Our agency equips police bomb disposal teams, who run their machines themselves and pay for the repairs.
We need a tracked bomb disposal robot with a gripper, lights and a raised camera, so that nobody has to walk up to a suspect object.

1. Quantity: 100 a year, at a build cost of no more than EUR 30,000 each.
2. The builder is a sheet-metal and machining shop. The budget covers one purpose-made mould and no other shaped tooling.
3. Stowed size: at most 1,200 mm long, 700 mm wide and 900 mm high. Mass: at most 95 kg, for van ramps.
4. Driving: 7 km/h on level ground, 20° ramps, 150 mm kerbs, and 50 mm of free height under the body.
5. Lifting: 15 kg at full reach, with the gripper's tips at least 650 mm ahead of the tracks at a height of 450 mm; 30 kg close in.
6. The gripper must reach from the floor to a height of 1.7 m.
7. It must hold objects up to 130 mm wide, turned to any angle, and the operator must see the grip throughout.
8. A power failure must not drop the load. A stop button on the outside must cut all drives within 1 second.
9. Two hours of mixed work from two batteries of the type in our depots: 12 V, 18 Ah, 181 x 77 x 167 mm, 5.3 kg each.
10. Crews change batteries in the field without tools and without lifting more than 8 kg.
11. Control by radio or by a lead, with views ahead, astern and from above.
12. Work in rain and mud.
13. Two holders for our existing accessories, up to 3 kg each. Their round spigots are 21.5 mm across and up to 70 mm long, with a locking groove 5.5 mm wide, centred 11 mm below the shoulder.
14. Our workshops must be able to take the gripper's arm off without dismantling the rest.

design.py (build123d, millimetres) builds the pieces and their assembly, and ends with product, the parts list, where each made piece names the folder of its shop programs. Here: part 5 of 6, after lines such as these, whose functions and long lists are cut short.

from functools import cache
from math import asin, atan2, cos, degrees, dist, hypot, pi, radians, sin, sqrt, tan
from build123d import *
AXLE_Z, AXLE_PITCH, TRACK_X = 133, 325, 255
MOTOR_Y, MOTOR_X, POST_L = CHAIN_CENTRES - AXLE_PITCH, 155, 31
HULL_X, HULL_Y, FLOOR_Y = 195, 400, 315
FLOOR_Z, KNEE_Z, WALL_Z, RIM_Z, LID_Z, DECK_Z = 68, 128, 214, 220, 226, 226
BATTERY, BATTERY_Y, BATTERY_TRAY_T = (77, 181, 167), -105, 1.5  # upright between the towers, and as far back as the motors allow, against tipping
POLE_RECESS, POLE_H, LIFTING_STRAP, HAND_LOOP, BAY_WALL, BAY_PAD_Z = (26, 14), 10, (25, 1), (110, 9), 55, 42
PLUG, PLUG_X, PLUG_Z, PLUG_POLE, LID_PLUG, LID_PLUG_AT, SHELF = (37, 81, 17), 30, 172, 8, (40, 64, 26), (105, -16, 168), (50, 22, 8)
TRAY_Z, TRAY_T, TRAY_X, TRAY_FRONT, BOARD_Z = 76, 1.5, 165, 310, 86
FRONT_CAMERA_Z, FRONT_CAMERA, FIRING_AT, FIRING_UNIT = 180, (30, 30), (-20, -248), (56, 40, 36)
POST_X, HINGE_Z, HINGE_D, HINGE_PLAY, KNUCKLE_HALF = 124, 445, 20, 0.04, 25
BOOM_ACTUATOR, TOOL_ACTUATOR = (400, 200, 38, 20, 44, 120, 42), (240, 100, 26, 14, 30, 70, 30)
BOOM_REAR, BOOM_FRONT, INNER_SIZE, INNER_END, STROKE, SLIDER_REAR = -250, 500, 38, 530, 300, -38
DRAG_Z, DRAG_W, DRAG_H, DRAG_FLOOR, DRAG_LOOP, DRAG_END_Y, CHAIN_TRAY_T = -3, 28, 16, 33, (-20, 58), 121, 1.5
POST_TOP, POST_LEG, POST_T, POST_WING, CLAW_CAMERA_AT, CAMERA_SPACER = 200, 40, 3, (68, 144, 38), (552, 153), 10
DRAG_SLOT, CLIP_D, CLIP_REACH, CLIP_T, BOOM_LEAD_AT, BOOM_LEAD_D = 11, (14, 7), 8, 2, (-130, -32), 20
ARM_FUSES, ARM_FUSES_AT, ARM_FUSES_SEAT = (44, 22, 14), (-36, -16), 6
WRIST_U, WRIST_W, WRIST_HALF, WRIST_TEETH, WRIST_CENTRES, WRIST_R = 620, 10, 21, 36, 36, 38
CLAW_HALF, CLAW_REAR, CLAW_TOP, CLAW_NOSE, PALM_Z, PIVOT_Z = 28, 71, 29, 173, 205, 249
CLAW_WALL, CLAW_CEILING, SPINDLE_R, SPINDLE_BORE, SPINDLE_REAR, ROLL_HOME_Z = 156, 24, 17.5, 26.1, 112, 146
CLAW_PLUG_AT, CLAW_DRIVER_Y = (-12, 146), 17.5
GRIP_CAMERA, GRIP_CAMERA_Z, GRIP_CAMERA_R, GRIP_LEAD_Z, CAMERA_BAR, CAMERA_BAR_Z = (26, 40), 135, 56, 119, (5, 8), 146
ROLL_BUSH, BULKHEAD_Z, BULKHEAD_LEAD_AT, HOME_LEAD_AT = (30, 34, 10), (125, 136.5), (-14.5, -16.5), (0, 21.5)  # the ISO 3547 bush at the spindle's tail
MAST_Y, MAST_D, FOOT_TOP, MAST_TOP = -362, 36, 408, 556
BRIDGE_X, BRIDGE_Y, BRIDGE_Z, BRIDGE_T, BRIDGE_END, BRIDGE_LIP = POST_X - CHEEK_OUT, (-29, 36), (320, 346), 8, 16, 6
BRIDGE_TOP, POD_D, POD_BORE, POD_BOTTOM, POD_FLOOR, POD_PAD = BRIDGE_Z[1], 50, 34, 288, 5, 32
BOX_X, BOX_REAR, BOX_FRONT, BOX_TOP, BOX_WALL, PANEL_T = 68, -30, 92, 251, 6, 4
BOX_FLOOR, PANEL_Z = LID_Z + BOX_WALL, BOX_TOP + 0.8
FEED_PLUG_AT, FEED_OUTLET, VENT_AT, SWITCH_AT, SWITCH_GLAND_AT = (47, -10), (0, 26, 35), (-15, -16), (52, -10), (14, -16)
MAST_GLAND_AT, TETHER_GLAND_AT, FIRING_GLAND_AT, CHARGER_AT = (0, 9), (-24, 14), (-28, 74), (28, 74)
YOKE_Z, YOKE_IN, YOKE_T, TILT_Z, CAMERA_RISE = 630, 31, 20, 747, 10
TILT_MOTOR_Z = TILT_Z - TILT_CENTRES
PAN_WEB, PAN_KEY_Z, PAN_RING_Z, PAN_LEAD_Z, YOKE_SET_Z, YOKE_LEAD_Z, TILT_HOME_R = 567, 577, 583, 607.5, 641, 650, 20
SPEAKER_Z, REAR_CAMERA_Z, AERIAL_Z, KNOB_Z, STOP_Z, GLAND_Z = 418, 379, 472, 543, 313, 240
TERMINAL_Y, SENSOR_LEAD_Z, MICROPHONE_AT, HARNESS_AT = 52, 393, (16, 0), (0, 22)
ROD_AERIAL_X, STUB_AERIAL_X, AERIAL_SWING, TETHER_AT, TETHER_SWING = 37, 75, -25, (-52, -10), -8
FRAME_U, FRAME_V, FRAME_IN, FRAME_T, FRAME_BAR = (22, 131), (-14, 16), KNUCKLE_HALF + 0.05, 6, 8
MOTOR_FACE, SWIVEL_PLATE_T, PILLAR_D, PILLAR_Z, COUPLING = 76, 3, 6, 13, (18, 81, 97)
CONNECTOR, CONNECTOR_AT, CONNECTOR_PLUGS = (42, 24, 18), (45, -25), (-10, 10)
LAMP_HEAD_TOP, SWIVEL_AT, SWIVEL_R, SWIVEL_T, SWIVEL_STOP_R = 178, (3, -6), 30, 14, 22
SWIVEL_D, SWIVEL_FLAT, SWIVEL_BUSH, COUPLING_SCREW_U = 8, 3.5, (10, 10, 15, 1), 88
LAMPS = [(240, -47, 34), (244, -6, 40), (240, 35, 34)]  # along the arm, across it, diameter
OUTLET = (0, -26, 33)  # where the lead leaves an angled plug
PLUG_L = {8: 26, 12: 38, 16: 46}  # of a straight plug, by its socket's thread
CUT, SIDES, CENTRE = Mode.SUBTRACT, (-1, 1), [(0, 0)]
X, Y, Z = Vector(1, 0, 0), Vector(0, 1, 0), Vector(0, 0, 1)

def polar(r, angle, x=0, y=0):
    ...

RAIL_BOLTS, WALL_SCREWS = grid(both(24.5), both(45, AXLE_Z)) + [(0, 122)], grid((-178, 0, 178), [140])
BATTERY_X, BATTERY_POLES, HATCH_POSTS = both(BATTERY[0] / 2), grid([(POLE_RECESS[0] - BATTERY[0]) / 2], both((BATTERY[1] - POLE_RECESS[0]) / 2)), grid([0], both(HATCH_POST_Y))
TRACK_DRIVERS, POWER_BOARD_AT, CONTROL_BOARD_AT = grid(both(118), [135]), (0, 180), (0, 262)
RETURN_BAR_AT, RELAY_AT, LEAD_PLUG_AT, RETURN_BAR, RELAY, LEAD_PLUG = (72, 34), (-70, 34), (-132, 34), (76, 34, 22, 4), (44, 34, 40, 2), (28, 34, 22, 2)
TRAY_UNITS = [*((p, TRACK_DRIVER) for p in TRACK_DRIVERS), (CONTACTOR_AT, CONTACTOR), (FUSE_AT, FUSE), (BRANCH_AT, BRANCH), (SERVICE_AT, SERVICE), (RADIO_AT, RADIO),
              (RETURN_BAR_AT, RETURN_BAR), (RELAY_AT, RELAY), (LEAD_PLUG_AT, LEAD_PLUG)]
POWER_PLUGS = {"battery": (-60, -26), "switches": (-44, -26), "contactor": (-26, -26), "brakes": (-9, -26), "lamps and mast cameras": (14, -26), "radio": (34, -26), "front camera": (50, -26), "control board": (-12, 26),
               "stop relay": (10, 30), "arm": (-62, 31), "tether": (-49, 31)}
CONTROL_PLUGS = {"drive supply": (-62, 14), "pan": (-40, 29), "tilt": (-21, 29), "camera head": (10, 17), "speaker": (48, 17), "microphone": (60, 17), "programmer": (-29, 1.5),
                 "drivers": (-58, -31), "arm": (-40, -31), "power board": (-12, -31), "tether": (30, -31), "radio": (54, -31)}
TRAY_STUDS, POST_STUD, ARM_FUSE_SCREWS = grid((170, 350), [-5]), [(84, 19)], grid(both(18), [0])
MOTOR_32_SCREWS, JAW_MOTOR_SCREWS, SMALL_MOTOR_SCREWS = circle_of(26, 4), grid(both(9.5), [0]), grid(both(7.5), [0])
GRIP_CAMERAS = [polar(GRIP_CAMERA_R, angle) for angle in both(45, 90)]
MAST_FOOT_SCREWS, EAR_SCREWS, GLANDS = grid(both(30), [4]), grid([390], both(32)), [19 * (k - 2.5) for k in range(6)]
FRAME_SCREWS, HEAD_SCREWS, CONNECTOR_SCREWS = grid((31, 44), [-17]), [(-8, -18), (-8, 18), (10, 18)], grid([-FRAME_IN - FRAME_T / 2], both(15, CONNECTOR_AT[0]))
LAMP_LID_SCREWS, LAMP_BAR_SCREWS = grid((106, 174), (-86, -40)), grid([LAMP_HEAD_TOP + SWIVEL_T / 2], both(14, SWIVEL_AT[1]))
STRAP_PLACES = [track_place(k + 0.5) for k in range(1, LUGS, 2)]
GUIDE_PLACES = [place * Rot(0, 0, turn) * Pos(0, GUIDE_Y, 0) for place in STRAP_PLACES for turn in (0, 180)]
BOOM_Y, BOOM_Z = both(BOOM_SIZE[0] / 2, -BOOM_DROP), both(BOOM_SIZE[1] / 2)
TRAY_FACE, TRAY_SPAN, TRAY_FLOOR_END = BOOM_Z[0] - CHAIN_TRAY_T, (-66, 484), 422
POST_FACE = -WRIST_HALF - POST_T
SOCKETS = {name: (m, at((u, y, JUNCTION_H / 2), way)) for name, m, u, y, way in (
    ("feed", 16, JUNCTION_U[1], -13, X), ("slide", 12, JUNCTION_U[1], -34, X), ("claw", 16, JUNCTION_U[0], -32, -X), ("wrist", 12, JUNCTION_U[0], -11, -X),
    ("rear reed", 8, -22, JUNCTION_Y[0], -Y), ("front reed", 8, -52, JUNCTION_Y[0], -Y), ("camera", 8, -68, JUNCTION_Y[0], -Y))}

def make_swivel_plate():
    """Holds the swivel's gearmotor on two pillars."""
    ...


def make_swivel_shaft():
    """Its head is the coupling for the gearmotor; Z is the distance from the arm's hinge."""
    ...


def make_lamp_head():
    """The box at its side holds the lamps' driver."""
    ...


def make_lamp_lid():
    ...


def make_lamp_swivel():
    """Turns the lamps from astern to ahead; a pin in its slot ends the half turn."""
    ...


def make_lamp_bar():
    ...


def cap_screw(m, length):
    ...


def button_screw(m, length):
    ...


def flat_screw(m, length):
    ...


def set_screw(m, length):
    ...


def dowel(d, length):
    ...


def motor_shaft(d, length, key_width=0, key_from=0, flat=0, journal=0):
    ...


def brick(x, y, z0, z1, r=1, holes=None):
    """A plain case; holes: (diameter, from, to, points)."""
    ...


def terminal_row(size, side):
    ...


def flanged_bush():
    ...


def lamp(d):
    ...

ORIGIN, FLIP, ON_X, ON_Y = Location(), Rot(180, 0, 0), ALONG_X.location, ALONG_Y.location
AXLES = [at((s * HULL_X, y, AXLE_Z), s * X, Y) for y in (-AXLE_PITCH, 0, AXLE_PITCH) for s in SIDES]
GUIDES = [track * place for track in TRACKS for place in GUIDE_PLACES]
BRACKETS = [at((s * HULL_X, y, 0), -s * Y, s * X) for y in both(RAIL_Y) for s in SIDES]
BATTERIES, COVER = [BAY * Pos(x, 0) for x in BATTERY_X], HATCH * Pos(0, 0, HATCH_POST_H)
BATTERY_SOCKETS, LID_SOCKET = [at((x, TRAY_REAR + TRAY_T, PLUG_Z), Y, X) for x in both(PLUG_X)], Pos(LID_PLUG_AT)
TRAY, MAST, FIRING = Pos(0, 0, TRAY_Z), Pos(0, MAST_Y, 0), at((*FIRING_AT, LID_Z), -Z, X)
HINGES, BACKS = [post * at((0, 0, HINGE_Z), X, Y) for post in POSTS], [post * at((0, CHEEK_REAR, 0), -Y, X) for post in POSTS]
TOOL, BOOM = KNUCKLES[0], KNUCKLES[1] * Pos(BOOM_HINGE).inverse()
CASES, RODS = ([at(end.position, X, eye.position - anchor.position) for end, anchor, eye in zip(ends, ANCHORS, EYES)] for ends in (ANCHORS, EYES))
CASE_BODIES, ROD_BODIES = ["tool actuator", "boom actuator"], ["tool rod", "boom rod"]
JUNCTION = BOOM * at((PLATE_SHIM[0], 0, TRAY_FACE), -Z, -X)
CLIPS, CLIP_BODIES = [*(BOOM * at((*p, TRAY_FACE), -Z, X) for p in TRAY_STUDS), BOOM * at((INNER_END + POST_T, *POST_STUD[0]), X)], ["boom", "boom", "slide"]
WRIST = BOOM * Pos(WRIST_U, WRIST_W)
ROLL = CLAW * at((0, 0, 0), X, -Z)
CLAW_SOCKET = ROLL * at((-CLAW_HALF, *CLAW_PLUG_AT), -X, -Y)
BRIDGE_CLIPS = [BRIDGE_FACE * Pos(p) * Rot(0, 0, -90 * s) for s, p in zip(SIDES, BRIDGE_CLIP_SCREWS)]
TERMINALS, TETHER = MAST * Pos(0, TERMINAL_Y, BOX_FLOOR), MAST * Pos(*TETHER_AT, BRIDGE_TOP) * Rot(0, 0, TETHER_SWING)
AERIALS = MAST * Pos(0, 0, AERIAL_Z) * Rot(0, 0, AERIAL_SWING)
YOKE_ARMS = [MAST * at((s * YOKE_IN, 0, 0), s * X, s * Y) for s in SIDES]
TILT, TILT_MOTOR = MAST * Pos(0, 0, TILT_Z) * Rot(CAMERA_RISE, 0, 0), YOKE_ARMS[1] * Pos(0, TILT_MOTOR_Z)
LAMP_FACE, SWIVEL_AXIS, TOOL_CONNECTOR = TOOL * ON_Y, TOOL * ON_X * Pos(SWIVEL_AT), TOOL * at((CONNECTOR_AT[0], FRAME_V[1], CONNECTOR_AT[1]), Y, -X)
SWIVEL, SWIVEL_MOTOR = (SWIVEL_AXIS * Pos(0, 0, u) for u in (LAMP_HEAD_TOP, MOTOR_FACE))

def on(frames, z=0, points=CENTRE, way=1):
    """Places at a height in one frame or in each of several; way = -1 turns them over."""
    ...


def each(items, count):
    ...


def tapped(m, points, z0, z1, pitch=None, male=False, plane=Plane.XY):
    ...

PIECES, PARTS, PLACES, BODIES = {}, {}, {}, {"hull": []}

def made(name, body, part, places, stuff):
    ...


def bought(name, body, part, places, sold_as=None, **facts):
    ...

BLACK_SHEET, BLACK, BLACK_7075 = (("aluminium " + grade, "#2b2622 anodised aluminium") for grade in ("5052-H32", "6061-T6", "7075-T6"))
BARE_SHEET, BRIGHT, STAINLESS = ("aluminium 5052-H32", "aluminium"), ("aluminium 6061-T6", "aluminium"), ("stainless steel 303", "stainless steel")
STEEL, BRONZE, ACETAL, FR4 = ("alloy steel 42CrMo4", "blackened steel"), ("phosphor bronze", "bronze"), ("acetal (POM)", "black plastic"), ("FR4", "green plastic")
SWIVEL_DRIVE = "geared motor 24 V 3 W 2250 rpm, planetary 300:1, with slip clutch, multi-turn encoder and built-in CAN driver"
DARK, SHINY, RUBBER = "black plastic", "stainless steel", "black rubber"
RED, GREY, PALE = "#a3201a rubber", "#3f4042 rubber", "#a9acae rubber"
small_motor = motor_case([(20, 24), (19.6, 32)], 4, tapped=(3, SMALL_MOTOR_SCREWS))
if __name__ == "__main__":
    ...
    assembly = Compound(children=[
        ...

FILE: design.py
        *made("Swivel plate", "tool arm", make_swivel_plate(), SWIVEL_MOTOR, BRIGHT),  # Swivel plate
        *bought("Swivel gearmotor", "tool arm", small_motor, SWIVEL_MOTOR, SWIVEL_DRIVE, finish="steel", grams=75, threads=tapped(3, SMALL_MOTOR_SCREWS, 0, -9)),  # Swivel gearmotor
        *bought("Swivel motor shaft", "lamps", motor_shaft(4, 16, key_from=7, flat=0.5), SWIVEL_MOTOR, SWIVEL_DRIVE, finish="steel", grams=2.5),  # Swivel motor shaft
        *bought("Swivel motor screw", "tool arm", flat_screw(3, 8), on(SWIVEL_MOTOR, SWIVEL_PLATE_T, SMALL_MOTOR_SCREWS)),  # Swivel motor screw
        *made("Swivel shaft", "lamps", make_swivel_shaft(), SWIVEL_AXIS, STAINLESS),  # Swivel shaft
        *bought("Coupling screw", "lamps", set_screw(3, 4), on(SWIVEL_AXIS * ON_X, 5.5, [(0, COUPLING_SCREW_U)])),  # Coupling screw
        *made("Lamp head", "tool arm", make_lamp_head(), TOOL, BLACK),  # Lamp head
        *bought("Head screw", "tool arm", cap_screw(5, 18), on(TOOL * ON_X, FRAME_U[1] - FRAME_BAR, HEAD_SCREWS, -1), finish=SHINY),  # Head screw
        *bought("Swivel bush", "tool arm", flanged_bush(), on(SWIVEL_AXIS, FRAME_U[1], way=-1) + [SWIVEL], "flanged polymer bush 8 x 10 x 10", finish="grey plastic", material=ACETAL[0], grams=0.6),  # Swivel bush
        *bought("Lamp driver", "tool arm", brick(30, 44, -11, 8, 3), on(LAMP_FACE, 0, [(-63, 140)]), "potted LED driver 24 V 18 W", finish=DARK, grams=35),  # Lamp driver
        *made("Lamp lid", "tool arm", make_lamp_lid(), on(LAMP_FACE, 20), BLACK),  # Lamp lid
        *bought("Lamp lid screw", "tool arm", button_screw(3, 8), on(LAMP_FACE, 22, [(z, x) for x, z in LAMP_LID_SCREWS]), finish=SHINY),  # Lamp lid screw
        *bought("Swivel pin", "tool arm", dowel(4, 16), on(SWIVEL, -8, [(0, -SWIVEL_STOP_R)])),  # Swivel pin
        *made("Lamp swivel", "lamps", make_lamp_swivel(), SWIVEL, BLACK),  # Lamp swivel
        *bought("Swivel set screw", "lamps", set_screw(5, 10), on(SWIVEL * ON_X, -SWIVEL_FLAT - 10, [(0, SWIVEL_T / 2)], -1)),  # Swivel set screw
        *made("Lamp bar", "lamps", make_lamp_bar(), on(LAMP_FACE, -19), BRIGHT),  # Lamp bar
        *bought("Lamp bar screw", "lamps", button_screw(5, 14), on(LAMP_FACE, -19, [(z, x) for x, z in LAMP_BAR_SCREWS], -1), finish=SHINY),  # Lamp bar screw
        *bought("Side lamp", "lamps", lamp(LAMPS[0][2]), on(LAMP_FACE, -14, [(z, x) for x, z, _ in LAMPS[::2]]), "sealed LED spot lamp 34 mm, 5 W", finish="aluminium", grams=60, threads=tapped(6, CENTRE, 0, 14)),  # Side lamp
        *bought("Centre lamp", "lamps", lamp(LAMPS[1][2]), on(LAMP_FACE, -14, [(z, x) for x, z, _ in LAMPS[1:2]]), "sealed LED flood lamp 40 mm, 8 W", finish="aluminium", grams=80, threads=tapped(6, CENTRE, 0, 14)),  # Centre lamp
        *bought("Lamp screw", "lamps", button_screw(6, 14), on(LAMP_FACE, -19, [(z, x) for x, z, _ in LAMPS], -1), finish=SHINY),  # Lamp screw
    ])

    def names(piece, *numbers):
        return [f"{piece}-{k}" for k in numbers or range(1, len(PLACES[piece]) + 1)]

    def joined(how, piece, other):
        """Each copy of the piece to its share of the other's copies."""
        a, b = (names(p) if isinstance(p, str) else p for p in (piece, other))
        return [[name, b[k * len(b) // len(a)], how] for k, name in enumerate(a)]

    def joint(name, parent, frame, travel=None, kind="hinge", body=None, **more):
        return {"name": name, "type": kind, "on": parent, "moves": body or name, "at": frame.position, "axis": frame.z_axis.direction, **({"range": travel} if travel else {}), **more}

    def drive(name, case, output, rated, peak, speed, brake=False):
        return {"joint": name, "by": [case, output], "rated": rated, "peak": peak, "speed": speed, "brake": brake}

    def put(piece, *numbers, way=Z, also=(), singly=False, **more):
        """Steps that bring copies in along a direction of their own; "also" names pieces that come with them."""
        steps, travel = {}, round(max(abs(PARTS[p].bounding_box(optimal=False).size.dot(way)) for p in (piece, *also))) + 12
        for k in numbers or range(1, len(PLACES[piece]) + 1):
            direction = tuple(round(v, 6) + 0 for v in (PLACES[piece][k - 1] * Pos(way)).position - PLACES[piece][k - 1].position)
            steps.setdefault(k if also or singly else direction, {"put": [], "from": direction, "travel": travel})["put"] += [f"{p}-{k}" for p in (piece, *also)]
        return [{"put": step["put"], **more} if more.keys() & {"in_place", "path"} else {**step, **more} for step in steps.values()]

    def rings(piece, *numbers, **how):
        return put(f"{piece} outer", *numbers, also=[f"{piece} inner"], **how)

    def aside(name, steps, **how):
        return [{"group": name, "steps": steps}, {"put": [f"@{name}"], **how}]

    def toward(frame, way=Z, travel=150):
        return {"from": (frame * Pos(way)).position - frame.position, "travel": travel}

    def share(k, count):
        return range(count * (k - 1) + 1, count * k + 1)

    def axle_unit(k):
        axle = put(("Drive axle", "Idler axle", "Take-up axle")[(k - 1) // 2], 2 - k % 2)
        housing = put("Axle housing", k, way=-Z) if k <= 4 else put("Take-up housing", k - 4, way=-Z)
        fixings = put("Housing screw", *share(k, 4)) if k <= 4 else put("Take-up washer", *share(k - 4, 4)) + put("Take-up nut", *share(k - 4, 4))
        return aside(f"axle {k}", axle + rings("Axle bearing", 2 * k - 1, way=-Z) + rings("Axle bearing", 2 * k) + housing + put("Axle circlip", k) + put("Axle seal", k)
                     + put("Axle key", *((k, k + 6) if k <= 2 else (k,)), way=X), **toward(AXLES[k - 1])) + fixings

    def motor_unit(k):
        steps = (put("Drive gearmotor", k, also=["Drive motor shaft"]) + put("Motor plate", k) + put("Drive motor screw", *share(k, 4)) + put("Motor sprocket", k) + put("Sprocket set screw", k)
                 + put("Motor post", *share(k, 4)) + put("Motor plate screw", *share(k, 4)))
        return aside(f"motor {k}", steps, path=[(24 * (3 - 2 * k), 0, 0), (0, 0, 200)]) + put("Motor post screw", *share(k, 4))

    def guides(k, inner):
        """The blocks and plates along one edge of a track."""
        numbers = [n for n in share(k, len(GUIDE_PLACES)) if (abs(GUIDES[n - 1].position.X) < TRACK_X) == inner]
        return (put("Guide block", *numbers, way=Y, travel=40) + put("Belt screw", *numbers) + put("Guide plate", *numbers, travel=30)
                + put("Guide screw", *(m for n in numbers for m in share(n, 2))))

    def running_gear(k):
        outward, bolts = toward(AXLES[k - 1]), [n for wheel in (k, k + 2, k + 4) for n in share(wheel, 5)]
        return (aside(f"track {k}", put("Track carcass", k) + put("Track", k) + put("Guide strap", *share(k, len(STRAP_PLACES))) + guides(k, True), **outward)
                + put("Track rail", k, k + 2, **outward) + put("Rail screw", *share(k, 2), *share(k + 2, 2))
                + put("Drive wheel", k) + put("Wheel", k, k + 2) + put("Wheel sleeve", *bolts) + put("Wheel bolt", *bolts) + guides(k, False))

    def shimmed(name, piece, *shims, more=(), **how):
        return aside(name, put(piece) + put("Tube shim", *shims) + list(more), **how)

    hull_steps = (put("Hull pan") + put("Floor standoff", way=-Z) + put("Latch stud", way=-Z) + put("Wall nut") + put("Battery tray", way=Y) + put("Battery stop", way=Y)
                  + put("Hull side", 1, way=-Z) + put("Hull side", 2) + put("Take-up stud", way=-Z) + put("Hull rim") + put("Wall screw") + put("Tray guide") + put("Front camera") + put("Camera nut", path=[(0, -50, 0), (0, 0, 200)]) + put("Hull vent", 1)
                  + put("Tension block") + put("Tension block screw") + [step for k in range(1, 7) for step in axle_unit(k)]
                  + put("Axle sprocket", way=-Z, travel=25) + put("Axle cap", 7, 8) + put("Axle screw", 7, 8) + motor_unit(1) + motor_unit(2) + put("Drive chain", in_place="wound", singly=True)
                  + put("Rail bracket", way=X) + put("Bracket bolt")
                  + [{"put": names("Bracket nut", *share(k, len(RAIL_BOLTS))), "path": [(-b.position.X / 5, 0, 0), (0, -b.position.Y / 3, 0), (0, 0, 200)]} for k, b in enumerate(BRACKETS, 1)]
                  + put("Tension nut") + put("Tension screw") + put("Wheel hub") + put("Axle cap", *range(1, 7)) + put("Axle screw", *range(1, 7)) + running_gear(1) + running_gear(2))
    # The wired tray goes down through the hull's rim and forward over the battery stops; the front camera is plugged in before the deck goes on
    supply_steps = (aside("electronics", put("Electronics tray") + put("Unit nut") + put("Plug nut") + put("Board standoff", way=-Z) + put("Battery plug") + put("Plug screw") + put("Power board") + put("Control board") + put("Board screw")
                          + put("Track driver") + put("Contactor") + put("Main fuse") + put("Branch fuses") + put("Service fuses")
                          + put("Return bar") + put("Stop relay") + put("Lead plug") + put("Radio") + put("Unit screw"), path=[(0, -20, 0), (0, 0, 20), (0, -145, 0), (0, 0, 180)])
                    + put("Tray screw") + put("Battery pad", *range(1, 7)) + put("Lid plug") + put("Lid plug screw") + put("Front deck") + put("Deck screw") + put("Lid gasket"))
    slider_steps = put("Guide pad", 3, 4) + put("Lead nut", way=-Z) + put("Nut screw") + put("Slider magnet", way=-Z) + put("Inner boom", way=X) + put("Slider screw")
    slide_steps = (aside("boom", put("Outer boom") + put("Actuator lug", way=-Y) + put("Boom grommet") + put("Slide stop", way=X, travel=220) + put("Stop screw") + put("Boom foot", way=X)
                         + aside("nose bush", put("Nose bush") + put("Guide pad", 1, 2), **toward(BOOM, X)) + put("Nose screw") + put("Reed switch", way=-Z)
                         + shimmed("slide drive", "Slide motor plate", 1, more=put("Slide gearmotor", way=-Z, also=["Lead screw"]) + put("Slide motor screw")
                                   + shimmed("inner boom", "Boom slider", 4, more=slider_steps, **toward(BOOM, X, 400)), **toward(BOOM, -X, 800))
                         + shimmed("boom knuckle", "Boom knuckle", 2, 3, more=put("Hinge bush", 3, 4), **toward(BOOM, -X)) + put("Knuckle screw")
                         + aside("chain tray", put("Chain tray") + put("Chain bed nut") + put("Clip stud", 1, 2, way=-Z), **toward(BOOM, -Z))
                         + put("Junction box") + put("Boom side screw") + put("Boom plug") + put("Motor plug") + put("Sensor plug") + put("Arm fuses") + put("Arm fuse screw") + put("Junction lid") + put("Junction lid screw"), **toward(BOOM, Y))
                   + put("Hinge pin", 2) + put("Thumb screw", 3, 4) + put("Lug bolt") + put("Pivot nut", 2))
    gripper_steps = aside("gripper", put("Palm") + put("Jaw gearmotor", way=-Z, also=["Jaw screw"]) + put("Jaw motor screw")
                          + aside("cranks", put("Crosshead") + put("Jaw crank", way=Y, singly=True) + put("Link pin") + put("Jaw link", 1, 3, way=-Z) + put("Jaw link", 2, 4), **toward(ROLL))
                          + put("Jaw stop") + put("Jaw rocker", way=X) + put("Jaw pivot") + put("Jaw", way=Y, singly=True) + put("Jaw pin") + put("Jaw pad", way=X, singly=True), **toward(ROLL)) + put("Palm screw")
    claw_steps = aside("claw", put("Claw housing") + put("Roll bush", travel=70) + put("Home switch", 3, way=X, travel=70) + put("Claw grommet")
                       + aside("grip cameras", put("Camera bar") + put("Grip camera") + put("Camera set screw"), **toward(ROLL, Y)) + put("Grip camera screw")
                       + put("Roll gearmotor", way=-Z, also=["Roll motor shaft"]) + put("Roll motor screw") + put("Roll pinion") + put("Nose dowel")
                       + aside("spindle", put("Claw nose") + put("Pinion bearing", way=-Z) + rings("Roll bearing", way=-Z, travel=40) + put("Roll snap ring", way=-Z, travel=40) + put("Roll spindle") + put("Roll spacer", way=-Z, travel=90) + put("Home magnet", 2)
                               + put("Roll key", way=X) + put("Roll gear", way=-Z, travel=70) + put("Roll circlip", way=-Z, travel=70), **toward(ROLL)) + put("Claw nose screw") + gripper_steps
                       + aside("claw cover", put("Claw cover") + put("Claw driver") + put("Claw driver screw") + put("Claw slip ring", also=["Claw slip rotor"]) + put("Slip ring screw"), **toward(ROLL, -Z))
                       + put("Claw cover screw"), **toward(ROLL))
    wrist_steps = shimmed("wrist", "Wrist housing", 5, 6, more=aside("wrist shaft", put("Wrist shaft") + put("Wrist key", way=X) + put("Wrist wheel") + rings("Wrist bearing"), **toward(WRIST))
                          + put("Wrist cover") + put("Wrist cover screw") + rings("Worm bearing", 2) + put("Wrist worm", way=-Z) + rings("Worm bearing", 1, way=-Z)
                          + put("Wrist gearmotor", way=-Z, also=["Wrist motor shaft"]) + put("Wrist motor screw") + put("Worm shim", way=-Z) + put("Worm cap") + put("Worm cap screw")
                          + put("Claw fork", 1, way=-Z) + claw_steps + put("Claw fork", 2) + put("Fork screw") + put("Claw plug") + put("Wrist cap") + put("Wrist cap screw"), **toward(BOOM, X))
    chain_steps = (put("Neck screw", 1, 2, 3, 4) + aside("chain post", put("Chain post") + put("Clip stud", 3, way=-Z) + put("Camera spacer", way=-Z) + put("Claw camera", way=-Z) + put("Claw camera screw"), **toward(BOOM, -Z)) + put("Neck screw", 5, 6)
                   + put("Cable chain bed", way=Y) + put("Chain bed screw") + put("Cable chain loop", way=Y) + put("Chain end screw") + put("Loom clip") + put("Lead clip") + put("Clip nut"))
    camera_steps = aside("camera", put("Camera case") + put("Tilt magnet", way=-Z) + put("Trunnion", way=-Z, travel=28, singly=True) + put("Trunnion screw") + put("Camera window") + put("Zoom camera") + put("Zoom screw") + put("Warning lamp", way=-Z, travel=10)
                         + put("Camera lid") + put("Camera lid screw"), **toward(YOKE_ARMS[0]))
    head_steps = aside("head", put("Pan housing") + put("Pan gearmotor", way=-Z, also=["Pan motor shaft"]) + put("Pan motor screw") + put("Home switch", 1, way=X, travel=70)
                       + aside("pan shaft", put("Pan shaft") + rings("Pan bearing", 2, 1, way=-Z, travel=70) + put("Pan slip ring", way=-Z, also=["Pan slip rotor"]) + put("Home magnet", 1, way=-Z), **toward(MAST))
                       + put("Pan ring screw") + put("Pan set screw") + put("Key hole screw") + put("Yoke base") + put("Yoke set screw")
                       + aside("right arm", put("Yoke arm", 2) + rings("Tilt bearing", 2, way=-Z) + put("Tilt gearmotor", way=-Z, also=["Tilt motor shaft"]) + put("Tilt motor screw") + put("Small pulley"), **toward(YOKE_ARMS[1]))
                       + camera_steps + aside("left arm", put("Yoke arm", 1) + put("Yoke grommet") + put("Home switch", 2) + rings("Tilt bearing", 1, way=-Z), **toward(YOKE_ARMS[0])) + put("Yoke screw")
                       + aside("tilt belt", put("Large pulley") + put("Tilt belt"), **toward(YOKE_ARMS[1])) + put("Yoke cover") + put("Yoke cover screw"), **toward(MAST))
    tool_steps = aside("tool arm", put("Tool frame") + put("Swivel pillar", way=-Z) + put("Pillar top screw") + aside("lamp head", put("Lamp head") + put("Swivel bush") + put("Swivel pin"), **toward(TOOL, X)) + put("Head screw")
                       + put("Swivel shaft", way=-Z) + put("Lamp swivel") + put("Swivel set screw")
                       + aside("swivel drive", put("Swivel gearmotor", also=["Swivel motor shaft"]) + put("Swivel plate") + put("Swivel motor screw"), **toward(TOOL, -X, 80)) + put("Pillar screw") + put("Coupling screw")
                       + aside("knuckle", put("Knuckle") + put("Hinge bush", 1, 2), **toward(TOOL, -X, 80)) + put("Frame screw") + put("Connector block") + put("Connector screw")
                       + put("Lamp driver") + put("Lamp lid") + put("Lamp lid screw") + put("Lamp bar", way=-Z) + put("Lamp bar screw") + put("Side lamp") + put("Centre lamp") + put("Lamp screw")
                       + put("Tool actuator", way=-X, also=["Tool actuator rod"], travel=60) + put("Eye pin"), **toward(ORIGIN, Z, 260)) + put("Hinge pin", 1, way=-Z) + put("Thumb screw", 1, 2)
    box_steps = (aside("box", put("Connection box") + put("Harness grommet") + put("Terminal strip") + put("Terminal screw") + put("Cable gland", *range(1, 7)), **toward(MAST)) + put("Box screw") + put("Panel gasket")
                 + aside("panel", put("Box panel") + put("Feed plug") + put("Vent plug") + put("Charger socket") + put("Cable gland", *range(7, 11)), **toward(MAST)) + put("Panel screw"))
    tower_steps = aside("towers", put("Mast bridge") + put("Stop pod", way=-Z) + put("Pod screw") + put("Pod grommet") + put("Stop button") + put("Power switch") + put("Mast bush") + put("Bridge clip") + put("Bridge clip screw")
                        + put("Tower cheek", 2, way=-Z) + put("Tower cheek", 3) + put("Bridge screw") + aside("left back", put("Tower back", 1) + put("Socket spacer") + put("Accessory socket", 1, way=-Y), **toward(BACKS[0]))
                        + aside("right back", put("Tower back", 2) + put("Accessory socket", 2, way=-Y), **toward(BACKS[1])) + put("Tower cheek", 1, way=-Z) + put("Tower cheek", 4) + put("Back screw")
                        + put("Bearing block", way=Y, singly=True) + put("Block screw") + put("Tether plug") + put("Socket cap") + put("Socket screw"), **toward(MAST)) + put("Tower screw")
    lid_steps = aside("lid", put("Lid") + put("Hatch coaming", singly=True) + put("Lid rib", way=-Z) + put("Cross rib", way=-Z) + put("Lid hook", way=-Z) + put("Hook screw") + put("Lid handle") + put("Handle screw") + put("Hatch post") + put("Hatch post screw")
                      + put("Firing unit", way=-Z) + put("Firing unit screw") + put("Latch block") + put("Latch block screw") + put("Latch side screw") + put("Latch strap", way=-Y) + put("Latch screw") + put("Draw screw")
                      + box_steps + tower_steps + tool_steps + put("Boom actuator", way=Y, also=["Boom actuator rod"], travel=200) + put("Tool anchor spacer", path=[(0, 30, 0), (0, 0, 60)]) + put("Anchor pin", way=-Z) + put("Anchor clip", way=-X)
                      + put("Anchor spacer", path=[(0, 0, 180)]) + put("Anchor shim") + put("Anchor bolt") + put("Pivot nut", 1)
                      + put("Mast foot") + put("Mast foot screw") + put("Mast tube") + put("Mast set screw") + put("Mast grommet")
                      + put("Sensor seal") + put("Sensor housing") + put("Ear screw") + put("Speaker") + put("Rear camera") + put("Microphone") + put("Aerial bracket") + put("Aerial set screw") + put("Mast collar")
                      + put("Rod aerial") + put("Stub aerial") + head_steps + put("Mast knob"), path=[(0, -18, 0), (0, 0, 100)]) + put("Wing nut")
    # The batteries go in last, as they are changed in the field, with both arms stowed: the right one goes down in the middle of the hatch and is pushed aside, then the left one follows
    battery_steps = (aside("right battery", put("Battery", 2) + put("Lifting strap", 2, in_place="tied"), path=[(0, 0, 60), (BATTERY_X[0], 0, 0), (0, 0, 140), (0, 620, 0)])
                     + aside("left battery", put("Battery", 1) + put("Lifting strap", 1, in_place="tied"), path=[(0, 0, 200), (0, 620, 0)])
                     + aside("hatch", put("Hatch cover") + put("Hatch gasket") + put("Battery pad", 7, 8) + put("Battery pad", 9, 10) + put("Hull vent", 2), path=[(0, 0, 50), (0, 340, 0), (-420, 0, 0)]) + put("Hatch wing nut"))

    def cable(d, *runs, finish=RUBBER):
        """Runs of (body, frame, points); the cable passes each point along the line between its neighbours, or in the direction that follows its three numbers."""
        spots = [(body, (frame * Pos(*p[:3])).position, p[3:] and (frame * Pos(*p[3:])).position - frame.position) for body, frame, points in runs for p in points]
        ways = [(b[1] - a[1]).normalized() for a, b in zip(spots, spots[1:])]
        return {"d": d, "finish": finish, "through": [[body, p, (way or a + b).normalized()] for (body, p, way), a, b in zip(spots, [ways[0], *ways], [*ways, ways[-1]])]}

    def wire(d, *points, finish=RUBBER):
        return cable(d, ("hull", ORIGIN, points), finish=finish)

    def cores(d, body, frame, fork, end, step, count=2):
        """The cores of a lead, from the end of its sheath to terminals that lie a step apart."""
        return [cable(d, (body, frame, [fork, tuple(Vector(end) + Vector(step) * (k - (count - 1) / 2))]), finish=colour) for k, colour in enumerate((RED, RUBBER, PALE, GREY)[:count])]

    def arch(d, start, end, top, *over, finish=RUBBER):
        """It rises from one terminal to the height top, passes over some points, and comes down on another terminal."""
        line = [Vector(*p[:2], top) for p in (start, *(over or [tuple((Vector(start) + end) / 2)]), end)]
        return wire(d, (*start, *Z), *((*b, *(c - a)) for a, b, c in zip(line, line[1:], line[2:])), (*end, *-Z), finish=finish)

    def feeder(d, start, loom, finish=RUBBER):
        """It rises from a terminal and runs rearward into a loom."""
        return wire(d, (*start, *Z), (*loom, *-Y), finish=finish)

    def posts(middle, size):
        """The rear and the front row of a unit's terminals, from the left."""
        return [[(middle[0] + x, middle[1] + y, TRAY_Z + TRAY_T + size[2]) for x, y in terminal_row(size, s)] for s in SIDES]

    def plugs(middle, places):
        return {name: (middle[0] + x, middle[1] + y, BOARD_Z + 12) for name, (x, y) in places.items()}

    def plug_pole(k, side, end):
        """Where a lead leaves a battery's plug (end 1) or its socket (end -1); plus is on side 1."""
        return (BATTERY_SOCKETS[k] * Pos(side * PLUG_POLE, -end * PLUG[1] / 2, PLUG[2] / 2)).position

    def battery_leads(k):
        """They stay on the battery, with a boot over each terminal."""
        (x, rear), (_, front) = BATTERY_POLES
        pole, over = BATTERY[2] - POLE_RECESS[1] + POLE_H, BATTERY[2] + 5
        return [cable(8, ("hull", BATTERIES[k], [(x, rear, pole), (x + 3, rear + 28, over, *Y), (x + 8, front - 6, over, *Y)]), ("hull", ORIGIN, [(*plug_pole(k, 1, 1), *-Z)]), finish=RED),
                cable(8, ("hull", BATTERIES[k], [(x, front, pole, 1, 2, 0)]), ("hull", ORIGIN, [(*plug_pole(k, -1, 1), *-Z)]))]

    def terminal(x, side=-1):
        """On the rear or the front of the terminal strip."""
        return x, TERMINAL_Y + 10 * side, GLAND_Z, *(side * Y)

    def near_mast(d, *points, finish=GREY):
        return cable(d, ("hull", MAST, points), finish=finish)

    def through_gland(k):
        return [(GLANDS[k], MAST_Y + BOX_REAR + y, GLAND_Z, *-Y) for y in (8, -22)]

    def through_panel(place):
        return [(*place, PANEL_Z + PANEL_T + z, *Z) for z in (-2, 22)]

    def through_clip(k):
        return (*(BRIDGE_CLIPS[k] * Pos(0, CLIP_D[1] / 2 + CLIP_REACH, (CLIP_D[1] + CLIP_T) / 2)).position, *Z)

    def to_hinge(s):
        """From a feed plug round the bridge and up through the hinge's axis."""
        return "hull", MAST, [(s * FEED_PLUG_AT[0], FEED_PLUG_AT[1] + FEED_OUTLET[1], PANEL_Z + PANEL_T + FEED_OUTLET[2], *Y), (s * 50, 54, 328, *Z), (s * 52, 34, 374), (s * 53, 9, 410), (s * 53, 0, HINGE_Z, *Z)]

    def outlet(name, way=Z):
        """Where a lead leaves its plug on the junction box."""
        m, place = SOCKETS[name]
        return "boom", JUNCTION * place, [(0, 0, PLUG_L[m], *way)]

    def pigtail(place):
        """From the back of a socket of the junction box to the nearest terminal of its fuse block."""
        start = (place * Pos(0, 0, -7)).position
        end = [min(max(v, middle - size / 2 + 1), middle + size / 2 - 1) for v, middle, size in zip(start, ARM_FUSES_AT, ARM_FUSES)]
        return cable(4, ("boom", JUNCTION, [tuple(start), (*end, start.Z)]), finish=GREY)

    def clipped(y, z, count=2):
        """Through the clips on the chain tray, so far from the middle of the bundle."""
        return [(u, stud_y - CLIP_REACH - CLIP_D[0] / 2 + y, TRAY_FACE - (CLIP_D[0] + CLIP_T) / 2 + z, *X) for u, stud_y in TRAY_STUDS[:count]]

    def through_chain(z):
        """Round the tray's end and through the cable chain, in which the leads lie side by side."""
        x, r, low = DRAG_LOOP[0], DRAG_LOOP[1] - DRAG_H / 2, DRAG_FLOOR + DRAG_H / 2 + 0.5
        loop = [(x + 65, low), (x + 35, low + 2), *(polar(r, angle, x, low + DRAG_H + r) for angle in range(270, 89, -45)), (x + 25, 156), (200, 143), (500, 123), (INNER_END + 5, DRAG_END_Y)]
        return ("boom", BOOM, [(420, -20, z - 37, *X), (452, 12, z - 37, *Y), (451, 36, z - 27), (420, low, z, *-X), (400, low, z)]), ("slide", BOOM, [(*p, z) for p in loop])

    def looms(cables):
        """Each cable from one branch to the next."""
        ends = [c["through"][k][1] for c in cables for k in (0, -1)]
        for c in cables:
            forks = [k for k, (_, p, _) in enumerate(c["through"]) if any((p - end).length < 0.01 for end in ends)]
            yield from ({**c, "through": c["through"][a:b + 1]} for a, b in zip(forks, forks[1:]))

    def coiled_lead(line, radius=11.5, pitch=14):
        """Four points to a turn round the line; it runs on to the operator's pendant, which is left out."""
        path = Edge.make_spline(line)
        count, points = int(4 * path.length / pitch), []
        for k in range(count + 1):
            way = path.tangent_at(k / count)
            side = way.cross(Z).normalized()
            out, round_it = (side * cos(a) + way.cross(side) * sin(a) for a in (k * pi / 2, (k + 1) * pi / 2))
            points.append(["hull", path.position_at(k / count) + out * radius * min(k / 4, 1), (round_it * radius * min(k / 4, 1) + way * pitch / (2 * pi)).normalized()])
        return {"d": 5.5, "finish": "#8f8c6c rubber", "through": points}

    ((LEFT_IN, LEFT_OUT), (RIGHT_IN, RIGHT_OUT), (CONTACTS, COIL), (MAIN_IN, MAIN_OUT), (BRANCH_IN, BRANCH_OUT), (SERVICE_IN, SERVICE_OUT), (RADIO_REAR, RADIO_FRONT),
     (RETURN_REAR, RETURN_FRONT), (RELAY_COIL, RELAY_CONTACT), (CAMERA_IN, CAMERA_OUT)) = (posts(*unit) for unit in TRAY_UNITS)
    POWER, CONTROL = plugs(POWER_BOARD_AT, POWER_PLUGS), plugs(CONTROL_BOARD_AT, CONTROL_PLUGS)
    # Where the leads gather
    HEAD_LOOM, LID_LOOM, MOTOR_LOOMS = (24, 196, 118), (LID_PLUG_AT[0], 48, LID_PLUG_AT[2] + LID_PLUG[2] / 2), [(s * 140, 30, 178) for s in SIDES]
    BOX_LOOM, BUSH_LOOM, MAST_LOOM, SENSOR_LOOM, YOKE_LOOM = (0, MAST_Y + HARNESS_AT[1], 238), (0, MAST_Y, BRIDGE_TOP - BRIDGE_T), (0, MAST_Y, 374), (0, -392, SENSOR_LEAD_Z), (-46, 0, 659)
    CLAW_LOOM, LAMP_LOOM, RELAY_FORK = (-15.5, 2, 99), (208, *SWIVEL_AT), (*RELAY_AT, 132)
    SPEAKER_FORK, MICROPHONE_FORK, REED_FORKS = (0, -400, 404), (0, -402, 428), [(u - 48, -54, -3) for u in (0, STROKE)]
    PAN_HOME_FORK, TILT_HOME_FORK, ROLL_HOME_FORK = (-2, MAST_Y + 10.6, PAN_WEB + 8), (-42, 6, 718), (*HOME_LEAD_AT, BULKHEAD_Z[1])
    # Drive rail, 24 V, 120 A peak: two batteries, each with its own plug, whose sockets are linked in series, 125 A main fuse and contactor (16 mm2), then four branch fuses:
    #   60 A to each track driver (10 mm2), 25 A to the arms by the lid plug (2.5 mm2), and 5 A to the bridges of pan and tilt (1.5 mm2).
    #   Every return has a stud of its own on the return bar: batteries, each track driver, arms, charger and each board.
    # Service rail, 24 V, ahead of the contactor: 15 A to the charger socket (2.5 mm2, by the lid plug); 7.5 A to the power board, which draws 3 A through its 4 A fuse and the power switch.
    #   The power board makes four separate 12 V rails: one for the radio and the gate drivers, which stays on the tray, and one each for the cameras of hull and mast,
    #   the arm's cameras and the pendant; these three are short-circuit proof, give 1 A, and have a fuse and a surge diode each.
    #   The control board makes 5 V, 1 A (encoders, home switches, speaker, microphone) and 3.3 V.
    # Stop: the button cuts the stop relay's coil and tells the control board, which ramps the drives down. Half a second later the relay cuts the contactor's coil and the track brakes,
    #   whatever the controller does. Without the drive rail all spring brakes close; video stays on.
    # Track motors with encoders: a track driver each, by the motor cables, which the brake leads join.
    # On the terminal strip the arms' rail parts into five fused ways, each with CAN beside it: boom 15 A (1.5 mm2), boom actuator 10 A (1.5 mm2), tool actuator 4 A, tool arm 2 A and firing unit 2 A (0.5 mm2).
    #   Both actuators have their drivers, brakes and encoders built in; the boom's has one lead for power and one for CAN.
    #   The boom's feed has nine cores: the rail's pair, CAN, 12 V and three coaxial. It and the tool arm's feed cross the axis of the hinges, and the claw's lead that of the wrist, so that their length stays the same.
    #   The tool arm's connector block takes the feed for the swivel's gearmotor, which has its driver built in, and the lamps' lead for the lamp driver.
    # Each lead of the boom is a finished one with a plug at the junction box, whose fuses guard it: claw 7.5 A (1 mm2), wrist and slide 4 A each (0.5 mm2), camera 1 A (0.25 mm2).
    #   Slide motor and reed switches, wrist motor: their built-in drivers.
    #   Roll motor, brake and home switch: the claw driver; jaw motor: the same, by the claw's slip ring. The firing unit is armed by its key.
    #   Pan and tilt motors, encoders and home switches, and the zoom camera's serial line: the control board, by the mast lead and the pan slip ring; warning lamp: the zoom camera.
    #   Pendant with screen: the control board's RS-485 port and the radio's wired video output, by the tether plug; the picture takes the eighth coaxial insert of the lid plug. Speaker and microphone: the radio, by the control board. Lamps: the power board's output, by the lamp driver.
    #   The two aerials and the six cameras: the radio, by coaxial leads; the front camera's parts at the lead plug.
    CABLES = [
        # Drive rail
        *battery_leads(0), *battery_leads(1), wire(8, (*plug_pole(0, -1, -1), *-Z), (0, 1, 94, *X), (*plug_pole(1, 1, -1), *Z), finish=RED),
        wire(8, (*plug_pole(0, 1, -1), *-Z), (-22, 28, 105, *Y), (-26, 60, 122), (-44, 79, 130), (*MAIN_IN[0], *-Z), finish=RED),
        arch(8, MAIN_OUT[0], CONTACTS[1], 162, finish=RED), arch(8, CONTACTS[0], BRANCH_IN[0], 174, (-112, 176), (-66, 112), finish=RED),
        arch(6, BRANCH_OUT[0], LEFT_IN[3], 138, finish=RED), arch(6, BRANCH_OUT[1], RIGHT_IN[0], 152, finish=RED),
        arch(3, BRANCH_OUT[3], CONTROL["drive supply"], 122, (-14, 146), (-58, 250), finish=RED),
        *(feeder(10, start, loom, GREY) for start, loom in zip((LEFT_IN[0], RIGHT_IN[3]), MOTOR_LOOMS)), *(feeder(4, POWER["brakes"], loom, GREY) for loom in MOTOR_LOOMS),
        *(wire(11, loom, (s * 140, -10, 178), (s * 130, -110, 180), (s * 96, -194, 180), (s * 90, MOTOR_Y + 31, AXLE_Z + 32), finish=GREY) for s, loom in zip(SIDES, MOTOR_LOOMS)),
        # Returns
        wire(8, (*plug_pole(1, -1, -1), *-Z), (25, 22, 106), RETURN_FRONT[0]),
        arch(6, RETURN_FRONT[1], LEFT_IN[2], 126, (36, 62), (-84, 64)), arch(6, RETURN_FRONT[3], RIGHT_IN[1], 130),
        arch(3, RETURN_REAR[1], CONTROL["drive supply"], 114, (38, 70), (34, 138), (-54, 252)),
        arch(3, RETURN_REAR[2], POWER["battery"], 118, (78, 60), (72, 138), (-36, 144)), feeder(3.5, RETURN_REAR[3], LID_LOOM),
        # Service rail, boards and radio
        arch(5, MAIN_OUT[0], SERVICE_IN[0], 144, finish=RED), arch(3, SERVICE_OUT[0], POWER["battery"], 126, finish=RED),
        arch(4, POWER["stop relay"], RELAY_FORK, 148, (2, 170), (-60, 52), finish=GREY), *(wire(1.5, RELAY_FORK, end, finish=RED) for end in RELAY_COIL + RELAY_CONTACT),
        arch(4, POWER["contactor"], COIL[1], 140, (-46, 172), (-88, 226), finish=GREY), arch(4, POWER["control board"], CONTROL["power board"], 116, finish=GREY),
        arch(3, POWER["radio"], RADIO_REAR[0], 122, finish=GREY), arch(4, CONTROL["radio"], RADIO_REAR[1], 120, finish=GREY),
        arch(3, CONTROL["drivers"], LEFT_OUT[0], 136, finish=GREY), arch(3, LEFT_OUT[0], RIGHT_OUT[3], 128, (-120, 188), (120, 188), finish=GREY),
        arch(3, POWER["front camera"], CAMERA_IN[1], 134, (30, 140), (-108, 50), finish=GREY), arch(3, RADIO_FRONT[0], CAMERA_IN[0], 130, (76, 250), (-66, 142), (-126, 50), finish=GREY),
        wire(4, (*CAMERA_OUT[0], *Z), (-152, 62, 140), (-162, 130, 150), (-150, 280, 160), (-50, 350, 176), (-14, 357, 180), (0, HULL_Y + 3 - FRONT_CAMERA[1], FRONT_CAMERA_Z, *Y), finish=GREY),
        # The lid's loom
        *(feeder(d, CONTROL[name], HEAD_LOOM, GREY) for name, d in (("pan", 3), ("tilt", 3), ("camera head", 5), ("speaker", 3), ("microphone", 2), ("tether", 3))),
        feeder(4, BRANCH_OUT[2], LID_LOOM, RED), feeder(4, RETURN_REAR[0], LID_LOOM), *(wire(3, (*board["arm"], *Z), (-36, 196, 128), (*LID_LOOM, *-Y), finish=GREY) for board in (CONTROL, POWER)),
        wire(8, HEAD_LOOM, (26, 166, 130), (88, 98, 174), LID_LOOM, finish=GREY), wire(8, RADIO_REAR[3], (138, 216, 126), (118, 180, 160), (108, 108, 180), LID_LOOM, finish=GREY),
        feeder(5, POWER["switches"], LID_LOOM, GREY), feeder(4, POWER["lamps and mast cameras"], LID_LOOM, GREY), wire(3, (*POWER["tether"], *Z), (-36, 176, 128), (*LID_LOOM, *-Y), finish=GREY), feeder(3.5, SERVICE_OUT[1], LID_LOOM, RED),
        cable(15, ("hull", ORIGIN, [LID_LOOM]), ("hull", LID_SOCKET, [(0, LID_PLUG[1] / 2, LID_PLUG[2] / 2)])),
        wire(15, (*(LID_SOCKET * Pos(0, -LID_PLUG[1] / 2, LID_PLUG[2] / 2)).position, *-Y), (107, -95, 166), (118, -140, 150), (133, -186, 162), (138, -226, 183), (140, -262, 190), (130, -314, 184), (92, -338, 180), (48, -340, 180),
             (14, -340, 193), (0, MAST_Y + HARNESS_AT[1], LID_Z, *Z), BOX_LOOM),
        # Connection box and mast
        near_mast(9, (*HARNESS_AT, BOX_LOOM[2], 0, 3, 1), (0, TERMINAL_Y - 10, GLAND_Z, *Y), finish=RUBBER),
        *(near_mast(5, terminal(s * 40), (s * 42, 12, 238), (s * FEED_PLUG_AT[0], FEED_PLUG_AT[1], PANEL_Z + PANEL_T - 10, 0, -1, 1)) for s in SIDES),
        *(near_mast(3, terminal(CHARGER_AT[0] + x, 1), (CHARGER_AT[0] + x, CHARGER_AT[1], PANEL_Z + PANEL_T - 14, 0, 1, 1), finish=colour) for x, colour in ((-3, RED), (3, RUBBER))),
        cable(3, ("hull", MAST, [terminal(FIRING_GLAND_AT[0], 1), *through_panel(FIRING_GLAND_AT), (-30, 94, 298, *Y)]), ("hull", FIRING, [(-12, 0, -FIRING_UNIT[2], *Z)]), finish=GREY),
        near_mast(3, terminal(20), (16, 2, 238), *through_panel(SWITCH_GLAND_AT), (22, -21, 284), (29, -23, 296), (36, -18, 307), (47, -12, 310), (*SWITCH_AT, BRIDGE_TOP - 26, *Z), finish=PALE),
        near_mast(4, terminal(-22), *through_panel(TETHER_GLAND_AT), (-32, 14, 302), (-47, -2, 318), (*TETHER_AT, BRIDGE_TOP - 10, *Z)),
        near_mast(6, terminal(8), (3, 22, 243), *through_panel(MAST_GLAND_AT), (*MAST_GLAND_AT, POD_BOTTOM + POD_FLOOR, *Z), (*MAST_GLAND_AT, STOP_Z, *Z), (0, 0, BUSH_LOOM[2], *Z), finish=RUBBER),
        *cores(1.5, "hull", MAST, (*MAST_GLAND_AT, STOP_Z), (0, BRIDGE_Y[0] + 30, STOP_Z), (5, 0, 0), 4),
        wire(8, BUSH_LOOM, MAST_LOOM), wire(6, MAST_LOOM, (0, MAST_Y, 490), (0, MAST_Y, PAN_WEB - 56)),
        wire(5, MAST_LOOM, (0, -366, 388), (0, -376, SENSOR_LEAD_Z), (0, -384, SENSOR_LEAD_Z), SENSOR_LOOM, finish=GREY),
        *(wire(3, SENSOR_LOOM, *way, finish=GREY) for way in ([SPEAKER_FORK], [(0, -402, 389)], [(3, -398, 400), (3, -400, 414), MICROPHONE_FORK])),
        *cores(1.2, "hull", ORIGIN, SPEAKER_FORK, (0, -408, 412), (3, 0, 0), 4), *cores(1, "hull", ORIGIN, MICROPHONE_FORK, (0, -402, 440), (1.6, 0, 0), 3),
        *(wire(2, (0, MAST_Y, 490), (0, MAST_Y + s * 10.5, 506), (0, MAST_Y + s * 11.2, 516), *((0, MAST_Y + s * 11.2, z) for z in (540, PAN_WEB + 5, PAN_RING_Z)), finish=GREY) for s in SIDES),
        wire(1, (0, MAST_Y + 11.2, PAN_WEB + 5), PAN_HOME_FORK, finish=GREY), *cores(0.6, "hull", ORIGIN, PAN_HOME_FORK, (-5, MAST_Y + 8.5, PAN_WEB + 9), (0, 0, 1.3), 3),
        cable(2.5, ("yoke", MAST, [(-7.6, 0, PAN_RING_Z + 20), (-7, 0, 606), (-3.5, 0, PAN_LEAD_Z + 0.4), (-0.6, 0, 611.5), (0, 0, 617), (0, 0, 640), (-0.6, 0, 646.5), (-4, 0, YOKE_LEAD_Z - 0.3), (-10, 0, YOKE_LEAD_Z), (-34, 0, YOKE_LEAD_Z),
                                   (-42, 0, 651.5), YOKE_LOOM, (-46, 5, 684), (-45, 10, 708), (-48.5, 8, 734), (-48.5, 2.5, 744), (-45, 0, TILT_Z)]), ("camera", TILT, [(-40, 0, 0), (-19, 0, 0)]), finish=GREY),
        cable(2, ("yoke", MAST, [YOKE_LOOM, (-44.5, 0, 666), (-39, 0, TILT_MOTOR_Z), (-33, 0, TILT_MOTOR_Z), (YOKE_IN - 56, 0, TILT_MOTOR_Z)]), finish=GREY),
        cable(1, ("yoke", MAST, [(-45, 10, 708), TILT_HOME_FORK]), finish=GREY), *cores(0.6, "yoke", MAST, TILT_HOME_FORK, (-40, 2, TILT_Z - TILT_HOME_R - 2.5), (0, 1.3, 0), 3),
        *(cable(1, ("camera", TILT, [(14 + 2 * s, 34, 17), (14 + s, 42, 21 + 1.2 * s), (14, 52, 21 + 1.2 * s)]), finish=colour) for s, colour in zip(SIDES, (RED, RUBBER))),
        # Rear loops, each through its own gland: tool actuator, lamps, the two aerials, and the boom actuator's two leads
        *(near_mast(4, terminal(0.9 * GLANDS[k]), (GLANDS[k], BOX_REAR + 8, GLAND_Z, *-Y)) for k in (0, 1, 4, 5)),
        *(wire(3, BOX_LOOM, (GLANDS[k], MAST_Y, GLAND_Z), through_gland(k)[0], finish=GREY) for k in (2, 3)),
        cable(6, ("hull", ORIGIN, [*through_gland(0), (-70, -440, 258), (-148, -416, 294), (-146, -416, 342), (-152, -399, 374), (-147, -380, 388, *Y), (-146, -330, 384)]),
              (CASE_BODIES[0], CASES[0], [(160, -36, -12), (16 + TOOL_ACTUATOR[2] + TOOL_ACTUATOR[5], -TOOL_ACTUATOR[6], 0, *-X)]), finish=GREY),
        cable(6, ("hull", ORIGIN, [*through_gland(1), (-42, -440, 258), (-60, -422, 294), through_clip(0), (-82, -400, 360), (-98, -393, 381), (-101, -376, 388, *Y), (-101, -350, 386), (-92, -318, 398), (-62, -318, 430), (-58, -338, 458)]),
              ("tool arm", TOOL, [(32, 20, 48)]), ("tool arm", TOOL_CONNECTOR, [(CONNECTOR_PLUGS[1], CONNECTOR[1] / 2 + PLUG_L[8], CONNECTOR[2] / 2, *-Y)]), finish=PALE),
        cable(4, ("hull", ORIGIN, [*through_gland(2), (14, -438, 262), (52, -420, 292), through_clip(1), (60, -408, 386), (46, -390, 432)]), ("hull", AERIALS, [(ROD_AERIAL_X, 0, 0, *Z)]), finish=GREY),
        cable(6, ("hull", ORIGIN, [*through_gland(3), (32, -444, 252), (76, -436, 290), (91, -410, 350), (92, -404, 410), (88, -404, 446)]), ("hull", AERIALS, [(STUB_AERIAL_X, 0, 0, *Z)]), finish=GREY),
        *(cable(5, ("hull", ORIGIN, [*through_gland(k), *loop, (x + 9, -396, 376), (x, -381, 387, -1, 3, 0), (x - 1, -367, 376), (x - 3, -352, 352)]), (CASE_BODIES[1], CASES[1], [(-6, 22, z + 4), (16, 17, z, *X)]), finish=PALE)
          for k, loop, x, z in ((4, [(58, -436, 260), (116, -426, 292), (160, -412, 324), (163, -406, 352)], 143, 0), (5, [(72, -440, 254), (120, -434, 280), (168, -414, 316), (173, -406, 350)], 149, 8))),
        # The tool arm's leads
        cable(7, to_hinge(-1), ("tool arm", TOOL, [(36, 24, 72), (54, 25, 50)]), ("tool arm", TOOL_CONNECTOR, [(CONNECTOR_PLUGS[0], CONNECTOR[1] / 2 + PLUG_L[8], CONNECTOR[2] / 2, *-Y)]), finish=PALE),
        cable(3, ("tool arm", TOOL, [(66, 25, -20, *X), (76, 22, -12, *Z), (66, 19, -5, *-X), (44, 19, -6), (30, SWIVEL_AT[0] + 9.8, SWIVEL_AT[1], -1, -1, 0)])),
        cable(5, ("tool arm", TOOL, [(56, 25, -37, *-Z), (66, 18, -56), (86, 6, -63), (102, 3, -63, *X), (118, 3, -63)])),
        cable(4, ("tool arm", TOOL, [(162, 3, -63), (182, 3, -63), (200, 3, -54), (207, 3, -32), LAMP_LOOM]), finish=PALE),
        *(cable(3, ("lamps", TOOL, [LAMP_LOOM, (213, 8, (z + SWIVEL_AT[1]) / 2), (x - d / 2, 10, z)]), finish=PALE) for x, z, d in LAMPS),
        # The boom's leads
        cable(10, to_hinge(1), ("boom", BOOM, [(-246, 40, -66, *X), (-180, 14, -54)]), outlet("feed", -Z)),
        *(pigtail(place) for _, place in SOCKETS.values()),
        cable(5, outlet("slide"), ("boom", BOOM, [(-118, -34, -42), (*BOOM_LEAD_AT, BOOM_Z[0], *Z), (BOOM_LEAD_AT[0], -27, -8), (BOOM_LEAD_AT[0], -15.5, 0, *Y)])),
        cable(3, outlet("rear reed"), ("boom", BOOM, [(-42, -90, -36, *-X), (-64, -70, -22, *Y), (*REED_FORKS[0], *X)]), finish=GREY),
        cable(3, outlet("front reed"), ("boom", BOOM, [(44, -100, -39, *X), *clipped(-5.5, 0, 1), (214, -44, -32), (238, -55, -24), REED_FORKS[1]]), finish=GREY),
        *(core for fork in REED_FORKS for core in cores(1.2, "boom", BOOM, fork, (fork[0] + 16, -53, 0), (0, 0, 4))),
        cable(4, outlet("camera"), ("boom", BOOM, [(48, -92, -39, *X), *clipped(-1.7, -4.7)]), *through_chain(DRAG_Z - 6),
              ("slide", BOOM, [(562, 121, -9, *X), (580, 119, -26, *-Z), (566, 120, -48), (CLAW_CAMERA_AT[0], CLAW_CAMERA_AT[1] - 15, POST_FACE - CAMERA_SPACER - 19, *Y)]), finish=GREY),
        cable(5, outlet("wrist"), ("boom", BOOM, clipped(4.4, -0.8)), *through_chain(DRAG_Z), ("slide", BOOM, [(562, 112, 4), (578, 80, 26), (575, 54, 34), (574, 46, 16, *-Z)]), finish=GREY),
        cable(7, outlet("claw"), ("boom", BOOM, clipped(0, 3.5)), *through_chain(DRAG_Z + 7), ("slide", BOOM, [(556, 132, 6), (566, 162, 18), (584, 182, 45), (593, 171, 70), (575, 146, 60), (548, 118, 40)]),
              ("slide", CLIPS[2], [(0, CLIP_D[1] / 2 + CLIP_REACH, (CLIP_D[1] + CLIP_T) / 2, *-X)]), ("slide", BOOM, [(546, 40, 44), (572, 12, 56, *X), (WRIST_U, WRIST_W, 60, 6, -1, 0)]), ("claw", CLAW_SOCKET, [(*OUTLET, *Y)]), finish=PALE),
        # Inside the claw
        cable(5, ("claw", ROLL, [(-19, *CLAW_PLUG_AT), *((*BULKHEAD_LEAD_AT, z, *-Z) for z in BULKHEAD_Z[::-1]), (-15.7, -10, 110), CLAW_LOOM, (-15, 12, 92), (-12, CLAW_DRIVER_Y, 90)])),
        *(cable(2, ("claw", ROLL, [(x, y, GRIP_CAMERA_Z, *-Z), (x / 2, y + 3, 117), *((*p, GRIP_LEAD_Z + s) for p in ((0, 33), (0, 25), (-4, 21), (-11, 18.5))), (-14.5, 15, 112), (-15.5, 10, 104), CLAW_LOOM]), finish=GREY)
          for s, (x, y) in zip(SIDES, GRIP_CAMERAS)),
        cable(3, ("claw", ROLL, [(12, CLAW_DRIVER_Y, 86), (15.5, 10, 84), (14, -8, 81), (7, -20.6, 81)]), finish=RED),
        cable(2, ("claw", ROLL, [(6, 12, 88), (7, 8, 86), (4.4, 4.4, 85)]), finish=RED),
        cable(1, ("claw", ROLL, [(0, 20, CLAW_REAR + 38), (*HOME_LEAD_AT, BULKHEAD_Z[0], *Z), ROLL_HOME_FORK]), finish=GREY), *cores(0.6, "claw", ROLL, ROLL_HOME_FORK, (0, 22, ROLL_HOME_Z - 4.5), (1.3, 0, 0), 3),
        *(cable(1.5, ("palm", ROLL, [(2 * s, 0, CLAW_REAR + 31.5), (6 * s, 3, 108), (5 * s, -3, 114), (3 * s, 0, PALM_Z - 86)]), finish=colour) for s, colour in zip(SIDES, (RED, RUBBER))),
        coiled_lead([(TETHER * Pos(OUTLET)).position, (-68, -425, 376), (-197, -560, 346), (-327, -680, 364), (-485, -800, 445), (-617, -900, 565), (-729, -1000, 703)]),
    ]

    HOUSINGS, RIMS = names("Axle housing") + names("Take-up housing"), names("Drive wheel") + names("Wheel")
    BAY_WALLS = ["Battery tray-1", "Electronics tray-1"] * 2
    product = {
        "name": "Tracked bomb disposal robot",
        "yearly": 100,
        "pieces": PIECES,
        "bodies": BODIES,
        # Every screw but the wing nuts, knobs and thumb screws goes in with thread locker, which also seals those that pass the hull;
        # the deck, the axle housings, the front camera, the connection box, the stop pod, the mast and its foot, the junction box and its lid, and the lids of wrist, claw, camera and lamp head lie in flange sealant
        "joins": [
            # TIG welds
            *joined("weld", "Hull side", "Hull pan"), *joined("weld", "Hull side", "Hull rim"), *joined("weld", "Hull pan", "Hull rim"), *joined("weld", "Battery tray", "Hull pan"), *joined("weld", "Battery stop", "Hull pan"),
            *joined("weld", "Lid rib", "Lid"), *joined("weld", "Cross rib", "Lid"), *joined("weld", "Hatch coaming", "Lid"), [*names("Hatch coaming"), "weld"],
            *joined("weld", "Socket spacer", "Tower back"), *joined("weld", "Accessory socket", ["Socket spacer-1", "Tower back-2"]), *joined("weld", "Actuator lug", "Outer boom"),

            *joined("press", "Floor standoff", "Hull pan"), *joined("press", "Latch stud", "Hull pan"), *joined("press", "Board standoff", "Electronics tray"), *joined("press", "Plug nut", "Electronics tray"),
            *joined("press", "Unit nut", "Electronics tray"), *joined("press", "Chain bed nut", "Chain tray"),
            *joined("press", "Hinge bush", names("Knuckle") + names("Boom knuckle")), *joined("press", "Eye pin", "Knuckle"), *joined("press", "Swivel bush", "Lamp head"),
            *joined("press", "Nose dowel", "Claw housing"), *joined("press", "Jaw stop", "Palm"),
            *joined("press", "Guide pad", names("Nose bush") + names("Boom slider")), *joined("press", "Hull vent", names("Hull pan") + names("Hatch cover")), *joined("press", "Swivel pin", "Lamp head"),
            *joined("press", "Wall nut", "Hull pan"), *joined("press", "Clip stud", names("Chain tray") * 2 + names("Chain post")),
            *joined("press", "Claw grommet", "Claw housing"), *joined("press", "Mast bush", "Mast bridge"), *joined("press", "Pod grommet", "Stop pod"),
            *joined("press", "Boom grommet", "Outer boom"), *joined("press", "Harness grommet", "Connection box"), *joined("press", "Mast grommet", "Mast foot"),
            *joined("press", "Claw slip rotor", "Roll spindle"), *joined("press", "Pinion bearing", "Claw nose"), *joined("press", "Roll bush", "Claw housing"), *joined("press", "Yoke grommet", names("Yoke arm", 1)),
            *joined("press", "Axle bearing inner", names("Drive axle") + names("Idler axle") + names("Take-up axle")), *joined("press", "Take-up stud", "Hull side"),
            *joined("press", "Axle seal", HOUSINGS), *joined("snap", "Axle circlip", HOUSINGS), *joined("overmould", "Track", "Track carcass"),
            *joined("press", "Slider magnet", "Boom slider"), *joined("press", "Roll bearing inner", "Roll spindle"),
            *joined("press", "Wrist bearing inner", "Wrist shaft"), *joined("press", "Worm bearing inner", "Wrist worm"), *joined("press", "Roll bearing outer", "Claw nose"),
            *joined("snap", "Roll circlip", "Roll spindle"), *joined("snap", "Roll snap ring", "Claw nose"), *joined("snap", "Anchor clip", "Anchor pin"), *(pair for pin in ("Jaw pivot", "Jaw pin") for pair in joined("press", pin, names("Jaw crank") + names("Jaw rocker"))),
            *joined("press", names("Link pin", 1, 2), "Crosshead"), *joined("press", names("Link pin", 3, 4), "Jaw crank"),
            *joined("press", "Pan bearing outer", "Pan housing"), *joined("press", "Pan bearing inner", "Pan shaft"), *joined("press", "Tilt bearing outer", "Yoke arm"), *joined("press", "Tilt bearing inner", "Trunnion"),
            *joined("glue", "Small pulley", "Tilt motor shaft"), *joined("glue", "Panel gasket", "Connection box"), *joined("glue", "Lid gasket", "Hull rim"),
            *joined("glue", "Reed switch", "Outer boom"), *joined("glue", "Large pulley", names("Trunnion", 2)),
            *joined("glue", "Roll pinion", "Roll motor shaft"), *joined("glue", "Jaw pad", "Jaw"), *joined("glue", "Speaker", "Sensor housing"), *joined("glue", "Rear camera", "Sensor housing"),
            *joined("glue", "Pan slip rotor", "Pan shaft"), *joined("glue", "Camera window", "Camera case"), *joined("glue", "Warning lamp", "Camera case"), *joined("glue", "Lamp driver", "Lamp head"),
            *joined("glue", "Battery pad", names("Battery stop") + BAY_WALLS + names("Hatch cover") * 2 + names("Battery pad", 7, 8)), *joined("glue", "Hatch gasket", "Hatch cover"),
            *joined("tie", "Lifting strap", "Battery"), *joined("glue", "Tilt magnet", "Camera case"),
            *joined("glue", "Home switch", ["Pan housing-1", "Yoke arm-1", "Claw housing-1"]), *joined("glue", "Home magnet", ["Pan shaft-1", "Roll spindle-1"]),
            *joined("glue", names("Tube shim", 1, 2, 3, 5, 6), ["Slide motor plate-1", *each(("Boom knuckle-1", "Wrist housing-1"), 2)]),
        ],
